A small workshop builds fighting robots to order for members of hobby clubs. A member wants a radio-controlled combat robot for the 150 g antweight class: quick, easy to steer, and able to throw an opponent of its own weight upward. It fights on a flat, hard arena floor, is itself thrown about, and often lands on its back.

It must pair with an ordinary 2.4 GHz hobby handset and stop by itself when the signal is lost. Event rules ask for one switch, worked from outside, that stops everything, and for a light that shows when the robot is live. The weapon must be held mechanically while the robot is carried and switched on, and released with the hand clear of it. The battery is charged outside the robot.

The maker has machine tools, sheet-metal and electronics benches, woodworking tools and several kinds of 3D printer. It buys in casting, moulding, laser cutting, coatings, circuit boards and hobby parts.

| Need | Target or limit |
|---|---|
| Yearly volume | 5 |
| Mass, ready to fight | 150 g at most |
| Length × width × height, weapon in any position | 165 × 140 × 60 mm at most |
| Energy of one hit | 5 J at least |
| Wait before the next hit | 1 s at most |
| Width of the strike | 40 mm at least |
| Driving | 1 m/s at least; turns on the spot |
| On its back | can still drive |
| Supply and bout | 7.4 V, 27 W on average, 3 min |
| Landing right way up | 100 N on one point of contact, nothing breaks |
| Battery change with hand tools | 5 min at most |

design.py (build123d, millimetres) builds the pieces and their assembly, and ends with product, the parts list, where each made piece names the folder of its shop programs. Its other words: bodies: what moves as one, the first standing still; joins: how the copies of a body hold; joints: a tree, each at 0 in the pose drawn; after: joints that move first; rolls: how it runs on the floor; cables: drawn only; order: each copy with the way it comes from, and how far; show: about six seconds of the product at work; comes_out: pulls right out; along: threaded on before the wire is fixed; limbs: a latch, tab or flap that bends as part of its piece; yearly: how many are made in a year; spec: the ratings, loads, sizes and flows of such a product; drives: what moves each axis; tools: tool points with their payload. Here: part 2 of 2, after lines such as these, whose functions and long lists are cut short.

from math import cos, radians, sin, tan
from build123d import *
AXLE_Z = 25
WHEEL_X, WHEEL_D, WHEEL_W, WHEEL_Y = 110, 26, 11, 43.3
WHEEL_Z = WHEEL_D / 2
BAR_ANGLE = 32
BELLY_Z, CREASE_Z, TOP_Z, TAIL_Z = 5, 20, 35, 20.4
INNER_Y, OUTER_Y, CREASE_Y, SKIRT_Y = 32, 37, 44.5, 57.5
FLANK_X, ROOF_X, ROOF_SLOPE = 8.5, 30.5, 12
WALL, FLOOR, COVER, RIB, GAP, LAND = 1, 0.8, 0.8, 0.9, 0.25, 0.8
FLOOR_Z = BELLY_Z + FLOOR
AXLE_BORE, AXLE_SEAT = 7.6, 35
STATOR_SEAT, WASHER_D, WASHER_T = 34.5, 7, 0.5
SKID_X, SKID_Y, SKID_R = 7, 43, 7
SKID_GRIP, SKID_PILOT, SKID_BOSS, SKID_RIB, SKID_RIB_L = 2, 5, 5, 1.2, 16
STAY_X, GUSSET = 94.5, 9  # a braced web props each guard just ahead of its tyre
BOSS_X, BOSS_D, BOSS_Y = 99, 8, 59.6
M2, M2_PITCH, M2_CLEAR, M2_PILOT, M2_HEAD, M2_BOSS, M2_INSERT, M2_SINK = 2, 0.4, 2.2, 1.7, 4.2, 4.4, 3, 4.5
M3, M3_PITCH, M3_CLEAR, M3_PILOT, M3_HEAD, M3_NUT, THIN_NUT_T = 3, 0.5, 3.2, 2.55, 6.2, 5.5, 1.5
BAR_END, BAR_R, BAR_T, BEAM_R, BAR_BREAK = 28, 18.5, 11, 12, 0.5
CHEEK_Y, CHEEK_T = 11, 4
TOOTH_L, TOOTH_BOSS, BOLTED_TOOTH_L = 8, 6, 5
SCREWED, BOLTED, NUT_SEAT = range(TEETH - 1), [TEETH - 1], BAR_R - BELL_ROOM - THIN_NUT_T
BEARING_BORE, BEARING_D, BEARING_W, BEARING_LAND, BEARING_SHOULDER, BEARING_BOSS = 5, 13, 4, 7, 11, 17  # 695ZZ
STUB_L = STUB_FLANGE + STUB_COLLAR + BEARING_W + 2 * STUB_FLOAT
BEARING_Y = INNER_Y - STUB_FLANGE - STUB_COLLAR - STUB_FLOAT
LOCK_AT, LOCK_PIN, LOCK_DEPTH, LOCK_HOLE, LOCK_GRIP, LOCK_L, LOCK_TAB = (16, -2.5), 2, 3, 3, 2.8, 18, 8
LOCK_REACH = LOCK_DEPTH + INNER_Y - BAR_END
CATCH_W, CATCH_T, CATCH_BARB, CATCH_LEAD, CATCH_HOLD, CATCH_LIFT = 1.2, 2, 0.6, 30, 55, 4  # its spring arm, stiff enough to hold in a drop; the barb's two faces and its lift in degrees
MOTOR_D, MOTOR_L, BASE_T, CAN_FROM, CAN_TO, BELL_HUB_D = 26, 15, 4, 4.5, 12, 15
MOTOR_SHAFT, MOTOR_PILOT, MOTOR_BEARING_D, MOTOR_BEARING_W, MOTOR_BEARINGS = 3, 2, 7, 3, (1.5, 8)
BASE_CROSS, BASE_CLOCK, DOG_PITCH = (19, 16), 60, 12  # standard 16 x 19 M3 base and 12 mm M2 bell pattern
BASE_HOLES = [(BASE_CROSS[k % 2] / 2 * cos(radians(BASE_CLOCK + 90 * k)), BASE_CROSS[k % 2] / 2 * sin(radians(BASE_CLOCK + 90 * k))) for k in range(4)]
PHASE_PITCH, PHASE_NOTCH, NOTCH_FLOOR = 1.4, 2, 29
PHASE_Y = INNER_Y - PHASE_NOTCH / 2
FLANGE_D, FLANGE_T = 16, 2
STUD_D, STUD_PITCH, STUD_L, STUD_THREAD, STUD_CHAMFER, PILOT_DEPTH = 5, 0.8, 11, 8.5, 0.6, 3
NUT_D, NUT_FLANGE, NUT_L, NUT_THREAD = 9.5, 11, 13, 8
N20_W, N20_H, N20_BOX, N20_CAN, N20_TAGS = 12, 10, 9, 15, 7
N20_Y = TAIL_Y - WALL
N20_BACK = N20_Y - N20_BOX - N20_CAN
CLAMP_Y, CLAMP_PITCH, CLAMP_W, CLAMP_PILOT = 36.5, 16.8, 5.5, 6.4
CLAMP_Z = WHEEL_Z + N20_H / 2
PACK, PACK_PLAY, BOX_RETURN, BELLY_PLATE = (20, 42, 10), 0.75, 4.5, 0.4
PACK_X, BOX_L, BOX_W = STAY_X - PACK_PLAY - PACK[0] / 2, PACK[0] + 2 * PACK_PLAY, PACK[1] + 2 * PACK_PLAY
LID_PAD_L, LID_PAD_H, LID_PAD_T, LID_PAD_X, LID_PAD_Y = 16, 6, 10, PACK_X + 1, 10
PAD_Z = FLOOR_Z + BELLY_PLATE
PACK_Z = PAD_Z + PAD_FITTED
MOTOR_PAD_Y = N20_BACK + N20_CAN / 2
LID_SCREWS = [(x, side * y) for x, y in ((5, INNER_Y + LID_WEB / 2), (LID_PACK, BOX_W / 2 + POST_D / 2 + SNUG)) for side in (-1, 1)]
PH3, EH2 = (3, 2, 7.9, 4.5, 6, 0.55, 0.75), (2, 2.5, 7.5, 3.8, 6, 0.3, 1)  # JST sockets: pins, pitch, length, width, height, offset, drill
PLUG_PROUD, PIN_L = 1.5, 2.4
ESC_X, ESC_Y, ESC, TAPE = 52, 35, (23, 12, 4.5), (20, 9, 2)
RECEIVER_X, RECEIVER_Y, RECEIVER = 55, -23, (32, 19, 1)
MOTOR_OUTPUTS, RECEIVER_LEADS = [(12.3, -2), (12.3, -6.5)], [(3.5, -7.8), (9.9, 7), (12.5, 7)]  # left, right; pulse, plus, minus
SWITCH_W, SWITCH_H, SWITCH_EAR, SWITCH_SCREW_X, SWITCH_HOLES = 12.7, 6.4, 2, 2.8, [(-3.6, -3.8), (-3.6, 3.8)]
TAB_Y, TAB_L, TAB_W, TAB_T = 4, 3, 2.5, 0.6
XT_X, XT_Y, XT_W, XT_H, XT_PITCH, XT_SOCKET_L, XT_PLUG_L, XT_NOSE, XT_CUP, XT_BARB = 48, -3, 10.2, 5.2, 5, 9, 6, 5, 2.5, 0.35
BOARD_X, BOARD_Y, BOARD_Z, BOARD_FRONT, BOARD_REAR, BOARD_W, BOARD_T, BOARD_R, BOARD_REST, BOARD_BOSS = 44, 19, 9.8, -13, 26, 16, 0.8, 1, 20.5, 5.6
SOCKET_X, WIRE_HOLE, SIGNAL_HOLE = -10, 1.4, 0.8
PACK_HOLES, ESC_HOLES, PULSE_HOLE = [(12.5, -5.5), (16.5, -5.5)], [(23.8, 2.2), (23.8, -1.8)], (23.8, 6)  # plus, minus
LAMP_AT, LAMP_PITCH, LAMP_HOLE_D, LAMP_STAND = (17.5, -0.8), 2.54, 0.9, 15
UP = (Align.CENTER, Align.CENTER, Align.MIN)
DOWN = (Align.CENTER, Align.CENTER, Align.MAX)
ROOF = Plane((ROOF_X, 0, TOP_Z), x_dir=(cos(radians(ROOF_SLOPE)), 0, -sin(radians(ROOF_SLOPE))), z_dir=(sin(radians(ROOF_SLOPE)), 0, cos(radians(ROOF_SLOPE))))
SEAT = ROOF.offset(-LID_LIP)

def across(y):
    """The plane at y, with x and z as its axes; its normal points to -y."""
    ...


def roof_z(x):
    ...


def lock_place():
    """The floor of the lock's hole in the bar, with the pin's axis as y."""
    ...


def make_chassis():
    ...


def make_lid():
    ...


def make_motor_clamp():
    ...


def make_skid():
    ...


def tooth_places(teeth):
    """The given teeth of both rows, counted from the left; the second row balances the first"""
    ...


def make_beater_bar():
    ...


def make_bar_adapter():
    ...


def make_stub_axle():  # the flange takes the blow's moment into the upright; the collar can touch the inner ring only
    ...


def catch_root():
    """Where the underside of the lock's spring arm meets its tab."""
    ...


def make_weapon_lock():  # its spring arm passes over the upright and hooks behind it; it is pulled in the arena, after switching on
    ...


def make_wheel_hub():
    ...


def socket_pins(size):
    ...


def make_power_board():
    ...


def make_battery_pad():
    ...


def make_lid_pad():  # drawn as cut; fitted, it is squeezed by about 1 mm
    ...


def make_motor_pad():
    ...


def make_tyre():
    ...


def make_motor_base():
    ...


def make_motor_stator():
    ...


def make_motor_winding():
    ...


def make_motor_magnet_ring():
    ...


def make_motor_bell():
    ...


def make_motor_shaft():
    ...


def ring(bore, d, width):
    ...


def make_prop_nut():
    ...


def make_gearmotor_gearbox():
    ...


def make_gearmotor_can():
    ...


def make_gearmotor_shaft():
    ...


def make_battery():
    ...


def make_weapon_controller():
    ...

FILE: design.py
def make_receiver():
    with BuildPart() as part:
        with BuildSketch():
            RectangleRounded(*RECEIVER[:2], 2)
            for place in MOTOR_OUTPUTS:
                with Locations(place):
                    with Locations(*socket_pins(EH2)):
                        Circle(EH2[-1] / 2, mode=Mode.SUBTRACT)
            with Locations(*RECEIVER_LEADS):
                Circle(0.5, mode=Mode.SUBTRACT)
        extrude(amount=RECEIVER[2])
        # Radio, controller, three bridges and two lamps
        with BuildSketch(Plane.XY.offset(RECEIVER[2])):
            for x, y, size in ((-3.4, 4.1, 4), (2.1, -1.9, 3), (7.3, -6.5, 2), (7.3, -2, 2), (7.3, 2.5, 2), (-7.5, -7.8, 1.2), (-7.5, -4.3, 1.2)):
                with Locations((x, y)):
                    Rectangle(size, size)
        extrude(amount=0.9)
    return part.part


def make_power_lamp():
    with BuildPart() as part:
        Cylinder(1.5, LAMP_STAND + 5.2, align=UP)
        fillet(part.edges().sort_by(Axis.Z)[-1], 1.4)
        Cylinder(2, LAMP_STAND + 1, align=UP)
        with GridLocations(LAMP_PITCH, 0, 2, 1):
            Box(0.5, 0.5, PIN_L, align=DOWN)
    return part.part


def make_foam_tape():
    with BuildPart() as part:
        Box(*TAPE, align=UP)
    return part.part


def make_switch_body():
    with BuildPart() as part:
        Box(SWITCH_W, SWITCH_W, SWITCH_EAR, align=UP)
        with Locations((SWITCH_SCREW_X, 0)):
            Box(SWITCH_W - 2 * SWITCH_SCREW_X, SWITCH_W, SWITCH_H, align=UP)
        with Locations((SWITCH_SCREW_X, 0, SWITCH_H)):
            Hole(2, SWITCH_H - 0.6)
        with Locations(*SWITCH_HOLES):
            Hole(M2_CLEAR / 2)
        with Locations(*[((SWITCH_W + TAB_L) / 2, y) for y in (-TAB_Y, TAB_Y)]):
            Box(TAB_L, TAB_W, TAB_T, align=UP)
    return part.part


def xt30_section(inset=0):
    with BuildSketch() as sketch:
        Rectangle(XT_W - 2 * inset, XT_H - 2 * inset)
        chamfer(sketch.vertices().group_by(Axis.X)[-1], 1.3 - inset / 2)
    return sketch.sketch


def make_xt30_socket():
    with BuildPart() as part:
        extrude(xt30_section(), amount=XT_SOCKET_L)
        extrude(xt30_section(0.6), amount=XT_NOSE, mode=Mode.SUBTRACT)
        with GridLocations(XT_PITCH, 0, 2, 1):
            Cylinder(1, XT_SOCKET_L + XT_CUP, align=UP)
    return part.part


def make_xt30_plug():
    with BuildPart() as part:
        extrude(xt30_section(), amount=-XT_PLUG_L)
        extrude(xt30_section(0.6), amount=XT_NOSE)
        with GridLocations(XT_PITCH, 0, 2, 1):
            Cylinder(1, XT_PLUG_L + XT_CUP, align=DOWN)
            Cylinder(1, XT_NOSE, align=UP, mode=Mode.SUBTRACT)
    return part.part


def jst_plug(size, grip=0.04):
    length, width, height, offset = size[2:6]
    with BuildPart() as part:
        with Locations((0, -offset, 1.2)):
            Box(length - 1 + grip, width - 1 + grip, height - 1.2 + PLUG_PROUD, align=UP)
            with Locations((0, width / 2 - 0.5)):
                Box(1.2, 1, height - 1.2, align=UP)
    return part.part


def jst_socket(size):
    length, width, height, offset = size[2:6]
    with BuildPart() as part:
        with Locations((0, -offset)):
            Box(length, width, height, align=UP)
        add(jst_plug(size, 0), mode=Mode.SUBTRACT)
        with Locations(*socket_pins(size)):
            Cylinder(0.3, PIN_L, align=DOWN)
    return part.part


def hex_socket(key, top, depth):
    with BuildPart() as part:
        with BuildSketch(Plane.XY.offset(top)):
            RegularPolygon(key / 2, 6, major_radius=False)
        extrude(amount=-depth)
    return part.part


def cap_screw(d, length):
    head, key = {2: (3.8, 1.5), 3: (5.5, 2.5)}[d]
    with BuildPart() as part:
        Cylinder(head / 2, d, align=UP)
        fillet(part.edges().sort_by(Axis.Z)[-1], d / 10)
        Cylinder(d / 2, length, align=DOWN)
        chamfer(part.edges().sort_by(Axis.Z)[0], d / 8)
        add(hex_socket(key, d, 0.55 * d), mode=Mode.SUBTRACT)
    return part.part


def button_screw(d, length):
    head, height, key = {3: (5.7, 1.65, 2), 4: (7, 2.2, 2.5)}[d]
    with BuildPart() as part:
        with BuildSketch(Plane.XZ):
            with BuildLine():
                Polyline((0.4 * d, height), (0, height), (0, -length), (0.38 * d, -length), (d / 2, d / 8 - length), (d / 2, 0), (head / 2, 0), (head / 2, 0.25))
                RadiusArc((head / 2, 0.25), (0.4 * d, height), -0.6 * head)
            make_face()
        revolve(axis=Axis.Z)
        add(hex_socket(key, height, 0.65 * height), mode=Mode.SUBTRACT)
    return part.part


def countersunk_m2(length):
    with BuildPart() as part:
        Cylinder(1, length, align=DOWN)
        Cone(1, 2.24, 1.24, align=DOWN)
        add(hex_socket(1.3, 0, 0.9), mode=Mode.SUBTRACT)
    return part.part


def make_thin_nut():
    with BuildPart() as part:
        with BuildSketch():
            RegularPolygon(M3_NUT / 2, 6, major_radius=False)
        extrude(amount=THIN_NUT_T)
        Cone(M3_NUT / 2, M3_NUT / 2 + 2 * THIN_NUT_T, THIN_NUT_T, align=UP, mode=Mode.INTERSECT)
        Hole(M3 / 2)
    return part.part


def make_insert():
    with BuildPart() as part:
        Cylinder(M2_INSERT / 2, M2_INSERT, align=DOWN)
        Hole(M2 / 2)
    return part.part


# Where things stand
WEAPON = Location((0, 0, AXLE_Z), (0, -BAR_ANGLE, 0))
STATOR = Location(across(INNER_Y)) * Pos(0, AXLE_Z)
ROTOR = STATOR * Rot(0, 0, BAR_ANGLE)
BEARING = Location((0, -BEARING_Y, AXLE_Z), (-90, 0, 0))
AXLE_SCREW = Location((0, -AXLE_SEAT, AXLE_Z), (90, 0, 0))
BOARD = Pos(BOARD_X, BOARD_Y, BOARD_Z)
SWITCH = BOARD * Pos(0, 0, BOARD_T)
SUPPLY_SOCKET = Location((SOCKET_X, 0, BOARD_T), (0, 0, 90))
RADIO = Pos(RECEIVER_X, RECEIVER_Y, FLOOR_Z + TAPE[2])
LEAD_SOCKETS = [RADIO * Pos(x, y, RECEIVER[2]) for x, y in MOTOR_OUTPUTS]
TAPES = [(ESC_X, ESC_Y), *[(RECEIVER_X - 2, RECEIVER_Y + side * RECEIVER[1] / 4) for side in (-1, 1)]]
XT30 = Location(Plane((XT_X, XT_Y, FLOOR_Z + XT_W / 2), x_dir=(0, 0, -1), z_dir=(-1, 0, 0)))
SIDES = (-1, 1)


def on_wheel_axis(y):
    return [Location((WHEEL_X, side * y, WHEEL_Z), (-side * 90, 0, 0)) for side in SIDES]


if __name__ == "__main__":
    skid_screw, board_screw, lid_screw, tyre, hub, skid = cap_screw(2, 6), cap_screw(2, 6), countersunk_m2(6), make_tyre(), make_wheel_hub(), make_skid()
    gearbox, can, shaft, lead_socket, lead_plug = make_gearmotor_gearbox(), make_gearmotor_can(), make_gearmotor_shaft(), jst_socket(EH2), jst_plug(EH2)
    insert, lid_pad, tail_screw, stator_screw, bell_screw = make_insert(), make_lid_pad(), cap_screw(3, TOOTH_L), button_screw(3, 6), cap_screw(2, 5)
    tooth, tooth_bolt, tooth_nut, tape = cap_screw(3, TOOTH_L), cap_screw(3, BOLTED_TOOTH_L), make_thin_nut(), make_foam_tape()
    clamp_screw, motor_bearing, motor_pad = countersunk_m2(8), ring(MOTOR_SHAFT + 0.02, MOTOR_BEARING_D, MOTOR_BEARING_W), make_motor_pad()
    assembly = Compound(children=[
        Location() * make_chassis(),  # Chassis-1
        Location(ROOF) * make_lid(),  # Lid-1
        *[Location((LID_PAD_X, side * LID_PAD_Y + LID_PAD_T / 2, roof_z(LID_PAD_X) - COVER / cos(radians(ROOF_SLOPE))), (90, 0, 0)) * lid_pad for side in SIDES],  # Lid pad
        *[Location(SEAT) * Pos(x, y) * insert for x, y in LID_SCREWS],  # Lid insert
        *[Location(ROOF) * Pos(x, y) * lid_screw for x, y in LID_SCREWS],  # Lid screw
        *[Pos(SKID_X, side * SKID_Y, BELLY_Z) * skid for side in SIDES],  # Skid
        *[Location((SKID_X, side * SKID_Y, BELLY_Z - SKID_GRIP), (180, 0, 0)) * skid_screw for side in SIDES],  # Skid screw
        WEAPON * make_beater_bar(),  # Beater bar-1
        *[WEAPON * place * tooth for place in tooth_places(SCREWED)],  # Tooth screw
        *[WEAPON * place * tooth_bolt for place in tooth_places(BOLTED)],  # Tooth bolt
        *[WEAPON * place * Location((0, 0, -NUT_SEAT), (180, 0, 30)) * tooth_nut for place in tooth_places(BOLTED)],  # Tooth nut
        STATOR * make_motor_base(),  # Motor base-1
        STATOR * make_motor_stator(),  # Motor stator-1
        STATOR * make_motor_winding(),  # Motor winding-1
        *[STATOR * Pos(0, 0, z) * motor_bearing for z in MOTOR_BEARINGS],  # Motor bearing
        ROTOR * make_motor_magnet_ring(),  # Motor magnet ring-1
        ROTOR * make_motor_bell(),  # Motor bell-1
        ROTOR * make_motor_shaft(),  # Motor shaft-1
        *[Location((x, STATOR_SEAT, AXLE_Z + z), (-90, 0, 0)) * stator_screw for x, z in BASE_HOLES],  # Stator screw
        ROTOR * Pos(0, 0, MOTOR_L) * make_bar_adapter(),  # Bar adapter-1
        *[ROTOR * Pos(side * DOG_PITCH / 2, 0, MOTOR_L + FLANGE_T) * bell_screw for side in SIDES],  # Bell screw
        ROTOR * Pos(0, 0, INNER_Y - CHEEK_Y) * make_prop_nut(),  # Prop nut-1
        BEARING * ring(BEARING_LAND + 0.4, BEARING_D, BEARING_W),  # Bearing outer ring-1
        BEARING * ring(BEARING_BORE, BEARING_LAND, BEARING_W),  # Bearing inner ring-1
        Location((0, -INNER_Y, AXLE_Z), (-90, 0, 30)) * make_stub_axle(),  # Stub axle-1
        AXLE_SCREW * Pos(0, 0, -WASHER_T) * ring(M3_CLEAR, WASHER_D, WASHER_T),  # Axle washer-1
        AXLE_SCREW * cap_screw(3, 8),  # Axle screw-1
        lock_place() * make_weapon_lock(),  # Weapon lock-1
        *[place * gearbox for place in on_wheel_axis(N20_Y)],  # Gearmotor gearbox
        *[place * can for place in on_wheel_axis(N20_Y)],  # Gearmotor can
        *[place * shaft for place in on_wheel_axis(N20_Y)],  # Gearmotor shaft
        *[place * hub for place in on_wheel_axis(WHEEL_Y)],  # Wheel hub
        *[place * tyre for place in on_wheel_axis(WHEEL_Y)],  # Tyre
        *[place * tail_screw for place in on_wheel_axis(BOSS_Y)],  # Tail screw
        Pos(WHEEL_X, 0, TAIL_Z) * make_motor_clamp(),  # Motor clamp-1
        *[Pos(WHEEL_X, side * MOTOR_PAD_Y, CLAMP_Z) * motor_pad for side in SIDES],  # Motor pad
        *[Pos(WHEEL_X + way * CLAMP_PITCH / 2, side * CLAMP_Y, TAIL_Z) * clamp_screw for side in SIDES for way in SIDES],  # Clamp screw
        Pos(PACK_X, 0, PAD_Z) * make_battery_pad(),  # Battery pad-1
        Pos(PACK_X, 0, PACK_Z) * make_battery(),  # Battery-1
        XT30 * make_xt30_socket(),  # Battery socket-1
        XT30 * make_xt30_plug(),  # Battery plug-1
        *[BOARD * Pos(x, y) * insert for x, y in SWITCH_HOLES],  # Board insert
        BOARD * make_power_board(),  # Power board-1
        SWITCH * make_switch_body(),  # Switch body-1
        SWITCH * Pos(SWITCH_SCREW_X, 0, SWITCH_H) * button_screw(4, 5),  # Switch contact screw-1
        *[SWITCH * Pos(x, y, SWITCH_EAR) * board_screw for x, y in SWITCH_HOLES],  # Switch fixing screw
        SWITCH * Pos(*LAMP_AT) * make_power_lamp(),  # Power lamp-1
        BOARD * SUPPLY_SOCKET * jst_socket(PH3),  # Supply socket-1
        BOARD * SUPPLY_SOCKET * jst_plug(PH3),  # Supply plug-1
        *[Pos(x, y, FLOOR_Z) * tape for x, y in TAPES],  # Foam tape
        Pos(ESC_X, ESC_Y, FLOOR_Z + TAPE[2]) * make_weapon_controller(),  # Weapon controller-1
        RADIO * make_receiver(),  # Receiver-1
        *[place * lead_socket for place in LEAD_SOCKETS],  # Lead socket
        *[place * lead_plug for place in LEAD_SOCKETS],  # Lead plug
    ])


def copies(name, count):
    return [f"{name}-{k + 1}" for k in range(count)]


def thread(male, d, pitch, x, y, z0, z1):
    return {"male": male, "d": d, "pitch": pitch, "from": [x, y, z0], "to": [x, y, z1]}


def lead(d, colour, *points):
    return {"d": d, "finish": f"{colour} rubber", "through": [["body", list(at), list(way)] for at, way in points]}


def plug_pin(place, size, pin):
    """Where a wire enters a plug."""
    return (place * Pos(socket_pins(size)[pin][0], -size[5], size[4] + PLUG_PROUD)).position


def board_hole(at):
    return (SWITCH * Pos(*at)).position


def phase_wire(k):
    """Under the lock's pin, over the notch, then in a loop of slack down to the weapon controller."""
    start, z, y = k * PHASE_PITCH, NOTCH_FLOOR + 2 + 1.1 * k, ESC_Y + 3 * k
    return lead(PHASE_D, "black", (((MOTOR_D**2 / 4 - start**2) ** 0.5, PHASE_Y, AXLE_Z + start), (1, 0, 0.3)), ((20.5 - 0.5 * k, PHASE_Y, z - 2), (1, 0, 0.7)), ((27.5 + 0.8 * k, PHASE_Y, z), (1, -0.2, -0.3)),
                ((31.5 + k, 20 - k, 24 + k), (0, -0.7, -1)), ((28.5, 23 - k, 11.5 - k), (0, 1, -0.5)), ((ESC_FRONT, y, ESC_Z), AFT))


def battery_lead(colour, k):
    """An arch of slack from the pack to its plug."""
    z = XT_Z + k * XT_PITCH / 2
    return lead(POWER_D, colour, ((PACK_X - PACK[0] / 2, 8 - 2 * k, PACK_Z + PACK[2] / 2), FORE), ((67, 3 - 2 * k, z + 5), (-0.5, -1, 0.2)), ((XT_REAR, XT_Y, z), FORE))


def inlet_lead(colour, k, hole):
    """A loose lead from the socket to the power board: the pair is lifted out of the bay to part it."""
    z, end = XT_Z + k * XT_PITCH / 2, board_hole(hole)
    return lead(POWER_D, colour, ((XT_FRONT, XT_Y, z), FORE), ((XT_FRONT - 5, XT_Y + 5, z), RIGHT), ((XT_FRONT, XT_Y + 10, z), AFT), ((end.X - 6, 8.5 + k, end.Z + 6), (1, 0.3, 0.2)), (end, SINK))


def controller_lead(d, colour, hole, y, rise):
    """A loop of slack from the power board to the weapon controller."""
    start = board_hole(hole)
    return lead(d, colour, (start, RISE), ((start.X + 4, y - 7, start.Z + rise), (1, 1, 0)), ((ESC_REAR + 15, y - 1, ESC_Z + rise / 2 + 1), (0, 0.4, -1)), ((ESC_REAR + 9, y, ESC_Z), FORE), ((ESC_REAR, y, ESC_Z), FORE))


def receiver_lead(colour, pin):
    """From the receiver's pads round the front of the XT30 to the keyed plug on the power board."""
    start, end, z = (RADIO * Pos(*RECEIVER_LEADS[pin], RECEIVER[2])).position, plug_pin(BOARD * SUPPLY_SOCKET, PH3, 2 - pin), 24.5 - 1.4 * pin
    return lead(SUPPLY_D, colour, (start, RISE), ((start.X - 8, start.Y + 2 * pin - 2, 16 - pin), (-1, 0, 0.1)), ((end.X - 2, -6, z - 3), (0, 1, 0.3)), ((end.X, end.Y - 5, z), RIGHT), (end, SINK))


def drive_lead(colour, side, pin):
    """Behind the battery box and round its left end, so that the pack lifts out freely."""
    k = side + 2 - pin
    x, end, lane, behind, z = WHEEL_X + (pin - 0.5) * N20_TAGS, plug_pin(LEAD_SOCKETS[side < 0], EH2, pin), -BOX_W / 2 - 9, STAY_X + 5, 10 + 1.1 * k
    return lead(LEAD_D, colour, ((x, side * (N20_BACK - 2), WHEEL_Z), (0, -side, 0)), ((behind + 3, side * (10 - 2.5 * pin), z), FORE), ((behind, lane + 12, z), LEFT), ((behind - 0.5, lane + 4, z), LEFT),
                ((STAY_X, lane, z), FORE), ((PACK_X, lane, z), FORE), ((end.X + 6 - 2.5 * pin, end.Y - 1, end.Z + 5 - 1.8 * pin), (-1, 0.2, 0)), (end, SINK))


AFT, FORE, LEFT, RIGHT, RISE, SINK = (1, 0, 0), (-1, 0, 0), (0, -1, 0), (0, 1, 0), (0, 0, 1), (0, 0, -1)
POWER_D, PHASE_D, SUPPLY_D, LEAD_D = 1.6, 1.3, 1.1, 0.9  # silicone wire of 20, 22, 26 and 28 AWG
ESC_FRONT, ESC_REAR, ESC_Z = ESC_X - ESC[0] / 2, ESC_X + ESC[0] / 2, FLOOR_Z + TAPE[2] + ESC[2] / 2
XT_FRONT, XT_REAR, XT_Z = XT_X - XT_SOCKET_L - XT_CUP, XT_X + XT_PLUG_L + XT_CUP, FLOOR_Z + XT_W / 2
OUTRUNNER = "brushless outrunner motor, 20 x 4 stator, 2300 rpm/V, 7.4 V, 12 A peak"
GEARMOTOR = "N20 gear motor 30:1, 6 V, medium winding, 0.7 A stall"
SWITCH_UNIT = "screw-operated power switch 40 A"
BALL_BEARING = "ball bearing 695ZZ 5x13x4"
FORMING_M3 = {"bought": f"thread-forming socket cap screw M3x{TOOTH_L}, DIN 7500 E", "material": "steel", "finish": "stainless steel", "threads": [thread(True, M3, -M3_PITCH, 0, 0, 0, -TOOTH_L)]}
LIGHT = {"material": "aluminium 7075-T6", "finish": "aluminium"}  # screws that form their thread in the chassis's ABS are aluminium, to make the class's weight
BLACK = "#2b2c2a plastic"
FIXED_MOTOR = ["Motor base-1", "Motor stator-1", "Motor winding-1", *copies("Motor bearing", 2)]
TURNING_MOTOR = ["Motor magnet ring-1", "Motor bell-1", "Motor shaft-1"]
TOOTH_SCREWS = copies("Tooth screw", 2 * len(SCREWED))
ROOF_UP = list(ROOF.z_dir)
BAR_OUT = [cos(radians(BAR_ANGLE)), 0, sin(radians(BAR_ANGLE))]
BAR_UP = Vector(-BAR_OUT[2], 0, BAR_OUT[0])
ABOVE = {"from": [0, 0, 1], "travel": 40}

product = {
    "name": "Antweight beater-bar combat robot",
    "yearly": 5,
    "pieces": {
        "Chassis": {"folder": "chassis", "material": "ABS", "finish": BLACK},
        "Lid": {"folder": "lid", "material": "ABS", "finish": BLACK},
        "Motor clamp": {"folder": "motor_clamp", "material": "ABS", "finish": BLACK},
        "Skid": {"folder": "skid", "material": "acetal (POM)", "finish": BLACK},
        "Beater bar": {"folder": "beater_bar", "material": "PA12", "finish": BLACK},
        "Wheel hub": {"folder": "wheel_hub", "material": "ABS", "finish": BLACK},
        "Bar adapter": {"folder": "bar_adapter", "material": "aluminium 7075-T6", "finish": "black anodised", "threads": [thread(True, STUD_D, STUD_PITCH, 0, 0, FLANGE_T + STUD_L, FLANGE_T + STUD_L - STUD_THREAD)]},
        "Stub axle": {"folder": "stub_axle", "material": "aluminium 7075-T6", "finish": "aluminium", "threads": [thread(False, M3, M3_PITCH, 0, 0, 0, STUB_L)]},
        "Weapon lock": {"folder": "weapon_lock", "material": "ABS", "finish": "orange plastic"},
        "Power board": {"folder": "power_board", "material": "FR4", "finish": "green plastic"},
        "Lid pad": {"folder": "lid_pad", "material": "foam", "finish": "dark grey foam"},
        "Battery pad": {"folder": "battery_pad", "material": "foam", "finish": "dark grey foam"},
        "Motor pad": {"folder": "motor_pad", "material": "foam", "finish": "dark grey foam"},
        "Tyre": {"bought": "rubber tyre 26 x 11, grooved tread", "material": "rubber", "finish": "black rubber", "grams": 2.3},
        "Motor base": {"bought": OUTRUNNER, "material": "aluminium", "finish": "#a3141c paint", "grams": 3, "threads": [thread(False, 3, 0.5, x, y, 0, BASE_T) for x, y in BASE_HOLES]},
        "Motor stator": {"bought": OUTRUNNER, "material": "steel", "finish": "blackened steel", "grams": 4.2},
        "Motor winding": {"bought": OUTRUNNER, "material": "copper", "finish": "copper", "grams": 2.6},
        "Motor bearing": {"bought": OUTRUNNER, "material": "steel", "finish": "steel", "grams": 0.35},
        "Motor magnet ring": {"bought": OUTRUNNER, "material": "steel", "finish": "blackened steel", "grams": 5.6},
        "Motor bell": {"bought": OUTRUNNER, "material": "aluminium", "finish": "#a3141c paint", "grams": 2, "threads": [thread(False, 2, 0.4, side * DOG_PITCH / 2, 0, MOTOR_L, CAN_TO) for side in SIDES]},
        "Motor shaft": {"bought": OUTRUNNER, "material": "steel", "finish": "steel", "grams": 0.9},
        "Prop nut": {"bought": "round propeller nut M5, black anodised", "material": "aluminium", "finish": "black anodised", "grams": 1.7, "threads": [thread(False, STUD_D, STUD_PITCH, 0, 0, 0, NUT_THREAD)]},
        # Balls, cage and shields are drawn as part of the outer ring
        "Bearing outer ring": {"bought": BALL_BEARING, "material": "steel", "finish": "steel", "grams": 1.8},
        "Bearing inner ring": {"bought": BALL_BEARING, "material": "steel", "finish": "steel", "grams": 0.5},
        "Gearmotor gearbox": {"bought": GEARMOTOR, "material": "brass", "finish": "brass", "grams": 3.4},
        "Gearmotor can": {"bought": GEARMOTOR, "material": "steel", "finish": "zinc steel", "grams": 5.4},
        "Gearmotor shaft": {"bought": GEARMOTOR, "material": "steel", "finish": "steel", "grams": 0.7},
        # A bare pack with no protection board, charged outside the robot; its balance lead is undrawn
        "Battery": {"bought": "lithium polymer battery 2S 7.4 V 250 mAh 75C", "finish": "#2f5fa8 plastic", "grams": 14.5},
        "Battery socket": {"bought": "XT30 connector socket 15 A", "material": "PA6", "finish": "yellow plastic", "grams": 0.7},
        "Battery plug": {"bought": "XT30 connector plug 15 A", "material": "PA6", "finish": "yellow plastic", "grams": 0.8},
        "Receiver": {"bought": "2.4 GHz antweight receiver with brushed motor drivers 1.8 A, 3.6 to 8.5 V, pulse output, failsafe and low-voltage cut-off", "material": "FR4", "finish": "green plastic", "grams": 2},
        "Power lamp": {"bought": "red LED 3 mm 20 mA on a 15 mm nylon stand-off", "finish": "red plastic", "grams": 0.25},
        "Switch body": {"bought": SWITCH_UNIT, "material": "PA6", "finish": "white plastic", "grams": 1.3, "threads": [thread(False, 4, 0.7, SWITCH_SCREW_X, 0, SWITCH_H, 0.6)]},
        "Switch contact screw": {"bought": SWITCH_UNIT, "material": "steel", "finish": "stainless steel", "grams": 0.85, "threads": [thread(True, 4, 0.7, 0, 0, 0, -5)]},
        "Weapon controller": {"bought": "brushless motor controller (ESC) 2S 15 A with current limit and stall cut-out, sleeved", "finish": "#b02020 plastic", "grams": 2.5},
        "Foam tape": {"bought": "double-sided foam tape 2 mm", "material": "foam", "finish": "white foam", "grams": 0.05},
        "Supply socket": {"bought": "JST PH socket B3B-PH-K 2 A", "material": "PA6", "finish": "white plastic", "grams": 0.2},
        "Supply plug": {"bought": "JST PH plug PHR-3 2 A", "material": "PA6", "finish": "white plastic", "grams": 0.15},
        "Lead socket": {"bought": "JST EH socket B2B-EH-A 3 A", "material": "PA6", "finish": "white plastic", "grams": 0.15},
        "Lead plug": {"bought": "JST EH plug EHR-2 3 A", "material": "PA6", "finish": "white plastic", "grams": 0.12},
        "Tooth screw": FORMING_M3,
        "Tooth bolt": {"bought": f"ISO4762 M3x{BOLTED_TOOTH_L}", "finish": "stainless steel"},
        "Tooth nut": {"bought": "ISO4035 M3"},
        "Axle screw": {"bought": "ISO4762 M3x8", "finish": "stainless steel"},
        "Axle washer": {"bought": "ISO7089 M3", "finish": "blackened steel"},
        "Tail screw": {**FORMING_M3, **LIGHT, "bought": f"aluminium socket cap screw M3x{TOOTH_L}"},
        "Stator screw": {"bought": "ISO7380 M3x6", "material": "titanium", "finish": "titanium", "grams": 0.3},
        "Bell screw": {"bought": "ISO4762 M2x5", "finish": "stainless steel"},
        "Lid screw": {"bought": "ISO10642 M2x6", "material": "titanium", "finish": "titanium", "grams": 0.11},
        "Lid insert": {"bought": "INSERT M2x3"},
        "Board insert": {"bought": "INSERT M2x3"},
        "Skid screw": {**LIGHT, "bought": "aluminium socket cap screw M2x6", "threads": [thread(True, 2, -0.4, 0, 0, 0, -6)]},
        "Clamp screw": {**LIGHT, "bought": "aluminium countersunk socket screw M2x8", "threads": [thread(True, 2, -0.4, 0, 0, -1.24, -8)]},
        "Switch fixing screw": {"bought": "nylon socket cap screw M2x6", "material": "PA6", "finish": "white plastic", "threads": [thread(True, M2, M2_PITCH, 0, 0, 0, -6)]},
    },
    "bodies": {
        "body": ["Chassis-1"],
        "beater": ["Beater bar-1", *TOOTH_SCREWS, *copies("Tooth bolt", 2), *copies("Tooth nut", 2), *TURNING_MOTOR, "Bar adapter-1", *copies("Bell screw", 2), "Prop nut-1", "Bearing outer ring-1"],
        "left wheel": ["Gearmotor shaft-1", "Wheel hub-1", "Tyre-1"],
        "right wheel": ["Gearmotor shaft-2", "Wheel hub-2", "Tyre-2"],
        "switch screw": ["Switch contact screw-1"],
        "lock": ["Weapon lock-1"],
    },
    "joins": [
        # The inserts are knurled and melted in; their knurls are undrawn
        *[[name, "Chassis-1", "press"] for name in copies("Lid insert", 4) + copies("Board insert", 2)],
        ["Bearing outer ring-1", "Beater bar-1", "press"],
        # Thread locker, of a kind that is safe on plastics
        *[[f"Tooth bolt-{k}", f"Tooth nut-{k}", "glue"] for k in (1, 2)],
        ["Axle screw-1", "Stub axle-1", "glue"],
        *[[name, "Motor base-1", "glue"] for name in copies("Stator screw", 4)],
        *[[name, "Motor bell-1", "glue"] for name in copies("Bell screw", 2)],
        ["Prop nut-1", "Bar adapter-1", "glue"],
        # The shaft's flat carries the torque; the glue takes up the play
        *[[f"Wheel hub-{k}", f"Gearmotor shaft-{k}", "glue"] for k in (1, 2)],
        # The tyre is stretched over the hub's bead
        *[[f"Wheel hub-{k}", f"Tyre-{k}", "press"] for k in (1, 2)],
        *[[name, "Motor clamp-1", "glue"] for name in copies("Motor pad", 2)],
        *[[name, "Lid-1", "glue"] for name in copies("Lid pad", 2)],
        *[[name, "Chassis-1", "glue"] for name in ["Battery pad-1", *copies("Foam tape", 3)]],
        *[[name, f"Foam tape-{k}", "glue"] for k, name in enumerate(("Weapon controller-1", "Receiver-1", "Receiver-1"), 1)],
        ["Battery socket-1", "Chassis-1", "snap"],
        *[[name, "Power board-1", "solder"] for name in ("Supply socket-1", "Switch body-1", "Power lamp-1")],
        *[[name, "Receiver-1", "solder"] for name in copies("Lead socket", 2)],
        # Plugs hold by their sprung contacts and detents, and come out by hand
        *[[plug, plug.replace("plug", "socket"), "press"] for plug in ["Battery plug-1", "Supply plug-1", *copies("Lead plug", 2)]],
    ],

    "joints": [
        {"name": "weapon", "type": "hinge", "on": "body", "moves": "beater", "at": [0, 0, AXLE_Z], "axis": [0, 1, 0], "after": {"weapon lock": LOCK_L + 2}},
        {"name": "left drive", "type": "hinge", "on": "body", "moves": "left wheel", "at": [WHEEL_X, -WHEEL_Y, WHEEL_Z], "axis": [0, -1, 0]},
        {"name": "right drive", "type": "hinge", "on": "body", "moves": "right wheel", "at": [WHEEL_X, WHEEL_Y, WHEEL_Z], "axis": [0, -1, 0]},
        # Closed as drawn; two turns of a 2.5 mm key through the lid open it
        {"name": "power switch", "type": "screw", "on": "body", "moves": "switch screw", "at": [BOARD_X + SWITCH_SCREW_X, BOARD_Y, BOARD_Z], "axis": [0, 0, 1], "pitch": 0.7, "range": [0, 720]},
        {"name": "weapon lock", "type": "slide", "on": "body", "moves": "lock", "at": list(lock_place().position), "axis": [0, 1, 0], "range": [0, LOCK_L + 2], "comes_out": True, "after": {"lock catch": CATCH_LIFT}},
    ],
    "limbs": [{"name": "lock catch", "of": "Weapon lock-1", "box": [[-LOCK_PIN, 0, LOCK_PIN], [LOCK_PIN, LOCK_L, LOCK_TAB]], "at": list(lock_place().position + catch_root()), "axis": [-1, 0, 0], "range": [0, CATCH_LIFT]}],
    # At 7.4 V, speeds unloaded. The medium winding stalls at 0.032 N m and 0.7 A on 6 V, and is rated at a quarter of its stall torque
    "drives": [
        {"joint": "weapon", "by": ["Motor stator-1", "Motor magnet ring-1"], "rated": 0.029, "peak": 0.05, "speed": 17000 * 6},
        {"joint": "left drive", "by": ["Gearmotor gearbox-1", "Gearmotor shaft-1"], "rated": 0.01, "peak": 0.039, "speed": 900 * 6},
        {"joint": "right drive", "by": ["Gearmotor gearbox-2", "Gearmotor shaft-2"], "rated": 0.01, "peak": 0.039, "speed": 900 * 6},
    ],
    # The tip of the middle tooth; it strikes with the rotor's 8 J and carries nothing
    "tools": [{"on": "Tooth screw-3", "at": list(Vector(0, 0, AXLE_Z) - Vector(BAR_OUT) * (BAR_R + 3)), "payload_kg": 0}],
    "rolls": {"along": [-1, 0, 0], "wheels": [["left drive", "Tyre-1"], ["right drive", "Tyre-2"]]},
    # Battery rail: 2S pack, 7.4 V (8.4 V full), good for 18.7 A; 14 A at most, through the XT30 (15 A) and the screw switch (40 A) to the power board.
    #   Opening the switch cuts all three drives. The power lamp stands through the lid and burns whenever the switch is closed.
    #   Weapon branch: a 10 A time-lag fuse in a clip holder, 20 AWG to the weapon controller (15 A), three phase wires; no sensors, it brakes electrically.
    #     The outrunner takes 2.5 A at speed and 7 A while it bites; the controller holds the 0.3 s of a spin-up to 12 A and cuts out on a jam.
    #   Drive branch: a 2 A fuse ahead of the three-pin JST PH plug (2 A), 26 AWG to the receiver; the third wire brings back the weapon's 1 to 2 ms pulses.
    #     Left and right gearmotor, 1 A each stalled at 8.4 V: a 1.8 A bridge each on the receiver, two-pin JST EH plugs.
    #   The receiver binds to a hobby handset, and stops all three motors on loss of signal or a lasting 6 V.
    #   A bout of 3 minutes takes 125 mAh at speed, 20 for twenty spin-ups and 40 to drive and push: 185 of the pack's 250.
    # Outrunner, weapon controller and power board are soldered together on the bench, and go in and out with their leads on.
    "cables": [
        battery_lead("red", 1),
        battery_lead("black", -1),
        inlet_lead("red", 1, PACK_HOLES[0]),
        inlet_lead("black", -1, PACK_HOLES[1]),
        controller_lead(POWER_D, "red", ESC_HOLES[0], ESC_Y, 8.5),
        controller_lead(POWER_D, "black", ESC_HOLES[1], ESC_Y + 3.5, 10.5),
        controller_lead(LEAD_D, "white", PULSE_HOLE, ESC_Y - 3.5, 6),
        *[phase_wire(k) for k in (-1, 0, 1)],
        *[receiver_lead(colour, pin) for pin, colour in enumerate(("white", "red", "black"))],
        *[drive_lead(colour, side, pin) for side in SIDES for pin, colour in enumerate(("red", "black"))],
    ],
    "order": [
        {"put": ["Chassis-1"]},
        {"put": copies("Lid insert", 4), "from": ROOF_UP, "travel": 20},
        {"put": copies("Board insert", 2), **ABOVE},
        {"put": copies("Skid", 2), "from": [0, 0, -1], "travel": 10},
        {"put": copies("Skid screw", 2), "from": [0, 0, -1], "travel": 15},
        {"group": "outrunner", "steps": [
            {"put": FIXED_MOTOR + TURNING_MOTOR},
            {"put": ["Bar adapter-1"], "from": [0, -1, 0], "travel": 10},
            {"put": copies("Bell screw", 2), "from": [0, -1, 0], "travel": 20}]},
        {"group": "weapon", "steps": [
            {"put": ["Beater bar-1"]},
            *[step for k, way in enumerate(SIDES) for step in (
                {"put": TOOTH_SCREWS[k * len(SCREWED):(k + 1) * len(SCREWED)], "from": [way * v for v in BAR_OUT], "travel": 12},
                {"put": [f"Tooth nut-{k + 1}"], "path": [[-5 * way * v for v in BAR_OUT], [0, 15, 0]]},
                {"put": [f"Tooth bolt-{k + 1}"], "from": [way * v for v in BAR_OUT], "travel": 12})],
            {"put": ["Bearing outer ring-1", "Bearing inner ring-1"], "from": [0, -1, 0], "travel": 10},
            {"put": ["@outrunner"], "from": [0, 1, 0], "travel": 30},
            {"put": ["Prop nut-1"], "path": [[0, -9, 0], list(BAR_UP * 20)]},
            {"put": ["Stub axle-1"], "from": [0, -1, 0], "travel": 10}]},
        {"put": ["@weapon"], "from": [0, 0, 1], "travel": 50},
        {"put": ["Axle washer-1"], "from": [0, -1, 0], "travel": 10},
        {"put": ["Axle screw-1"], "from": [0, -1, 0], "travel": 20},
        {"put": copies("Stator screw", 4), "from": [0, 1, 0], "travel": 30},
        {"put": ["Weapon lock-1"], "from": [0, 1, 0], "travel": 20},
        *[step for k, side in enumerate(SIDES, 1) for step in (
            {"group": f"wheel {k}", "steps": [{"put": [f"Wheel hub-{k}"]}, {"put": [f"Tyre-{k}"], "from": [0, side, 0], "travel": 15}]},
            {"group": f"drive {k}", "steps": [{"put": [f"Gearmotor {name}-{k}" for name in ("gearbox", "can", "shaft")]}, {"put": [f"@wheel {k}"], "from": [0, side, 0], "travel": 12}]},
            {"put": [f"@drive {k}"], **ABOVE},
            {"put": [f"Tail screw-{k}"], "from": [0, side, 0], "travel": 15})],
        {"group": "clamp", "steps": [{"put": ["Motor clamp-1"]}, {"put": copies("Motor pad", 2), "from": [0, 0, -1], "travel": 10}]},
        {"put": ["@clamp"], **ABOVE},
        {"put": copies("Clamp screw", 4), **ABOVE},
        *[{"put": [name], "path": [[0, 0, 6.5], [0, -8, 0], [0, 0, 40]]} for name in ("Foam tape-1", "Weapon controller-1")],
        {"group": "power", "steps": [
            {"put": ["Power board-1"]},
            {"put": ["Switch body-1", "Switch contact screw-1"], **ABOVE},
            {"put": ["Supply socket-1", "Power lamp-1"], **ABOVE}]},
        {"put": ["@power"], **ABOVE},
        {"put": copies("Switch fixing screw", 2), **ABOVE},
        {"put": ["Foam tape-2", "Foam tape-3"], **ABOVE},
        {"group": "radio", "steps": [{"put": ["Receiver-1"]}, {"put": copies("Lead socket", 2), **ABOVE}]},
        {"put": ["@radio"], **ABOVE},
        {"put": ["Supply plug-1", *copies("Lead plug", 2)], **ABOVE},
        {"put": ["Battery pad-1"], **ABOVE},
        {"put": ["Battery-1"], **ABOVE},
        {"group": "inlet", "steps": [{"put": ["Battery socket-1"]}, {"put": ["Battery plug-1"], "from": [1, 0, 0], "travel": 10}]},
        {"put": ["@inlet"], **ABOVE},
        {"group": "lid", "steps": [{"put": ["Lid-1"]}, {"put": copies("Lid pad", 2), "from": [-v for v in ROOF_UP], "travel": 15}]},
        {"put": ["@lid"], "from": ROOF_UP, "travel": 30},
        {"put": copies("Lid screw", 4), "from": ROOF_UP, "travel": 20},
    ],
    "show": [
        {"move": {"lock catch": CATCH_LIFT}, "seconds": 0.2},
        {"move": {"weapon lock": LOCK_REACH + 1}, "seconds": 0.5},
        {"move": {"weapon": 720, "lock catch": 0}, "seconds": 1.5},
        {"move": {"weapon": 2520, "roll": 120}, "seconds": 2, "steady": True},
        {"move": {"weapon": 3960, "roll": 20}, "seconds": 1.5, "steady": True},
        {"move": {"weapon": 5400, "roll": 140}, "seconds": 1.5},
    ],
    "spec": {"grams": 150, "volts": 7.4, "watts": 27, "run_hours": 0.05},
}
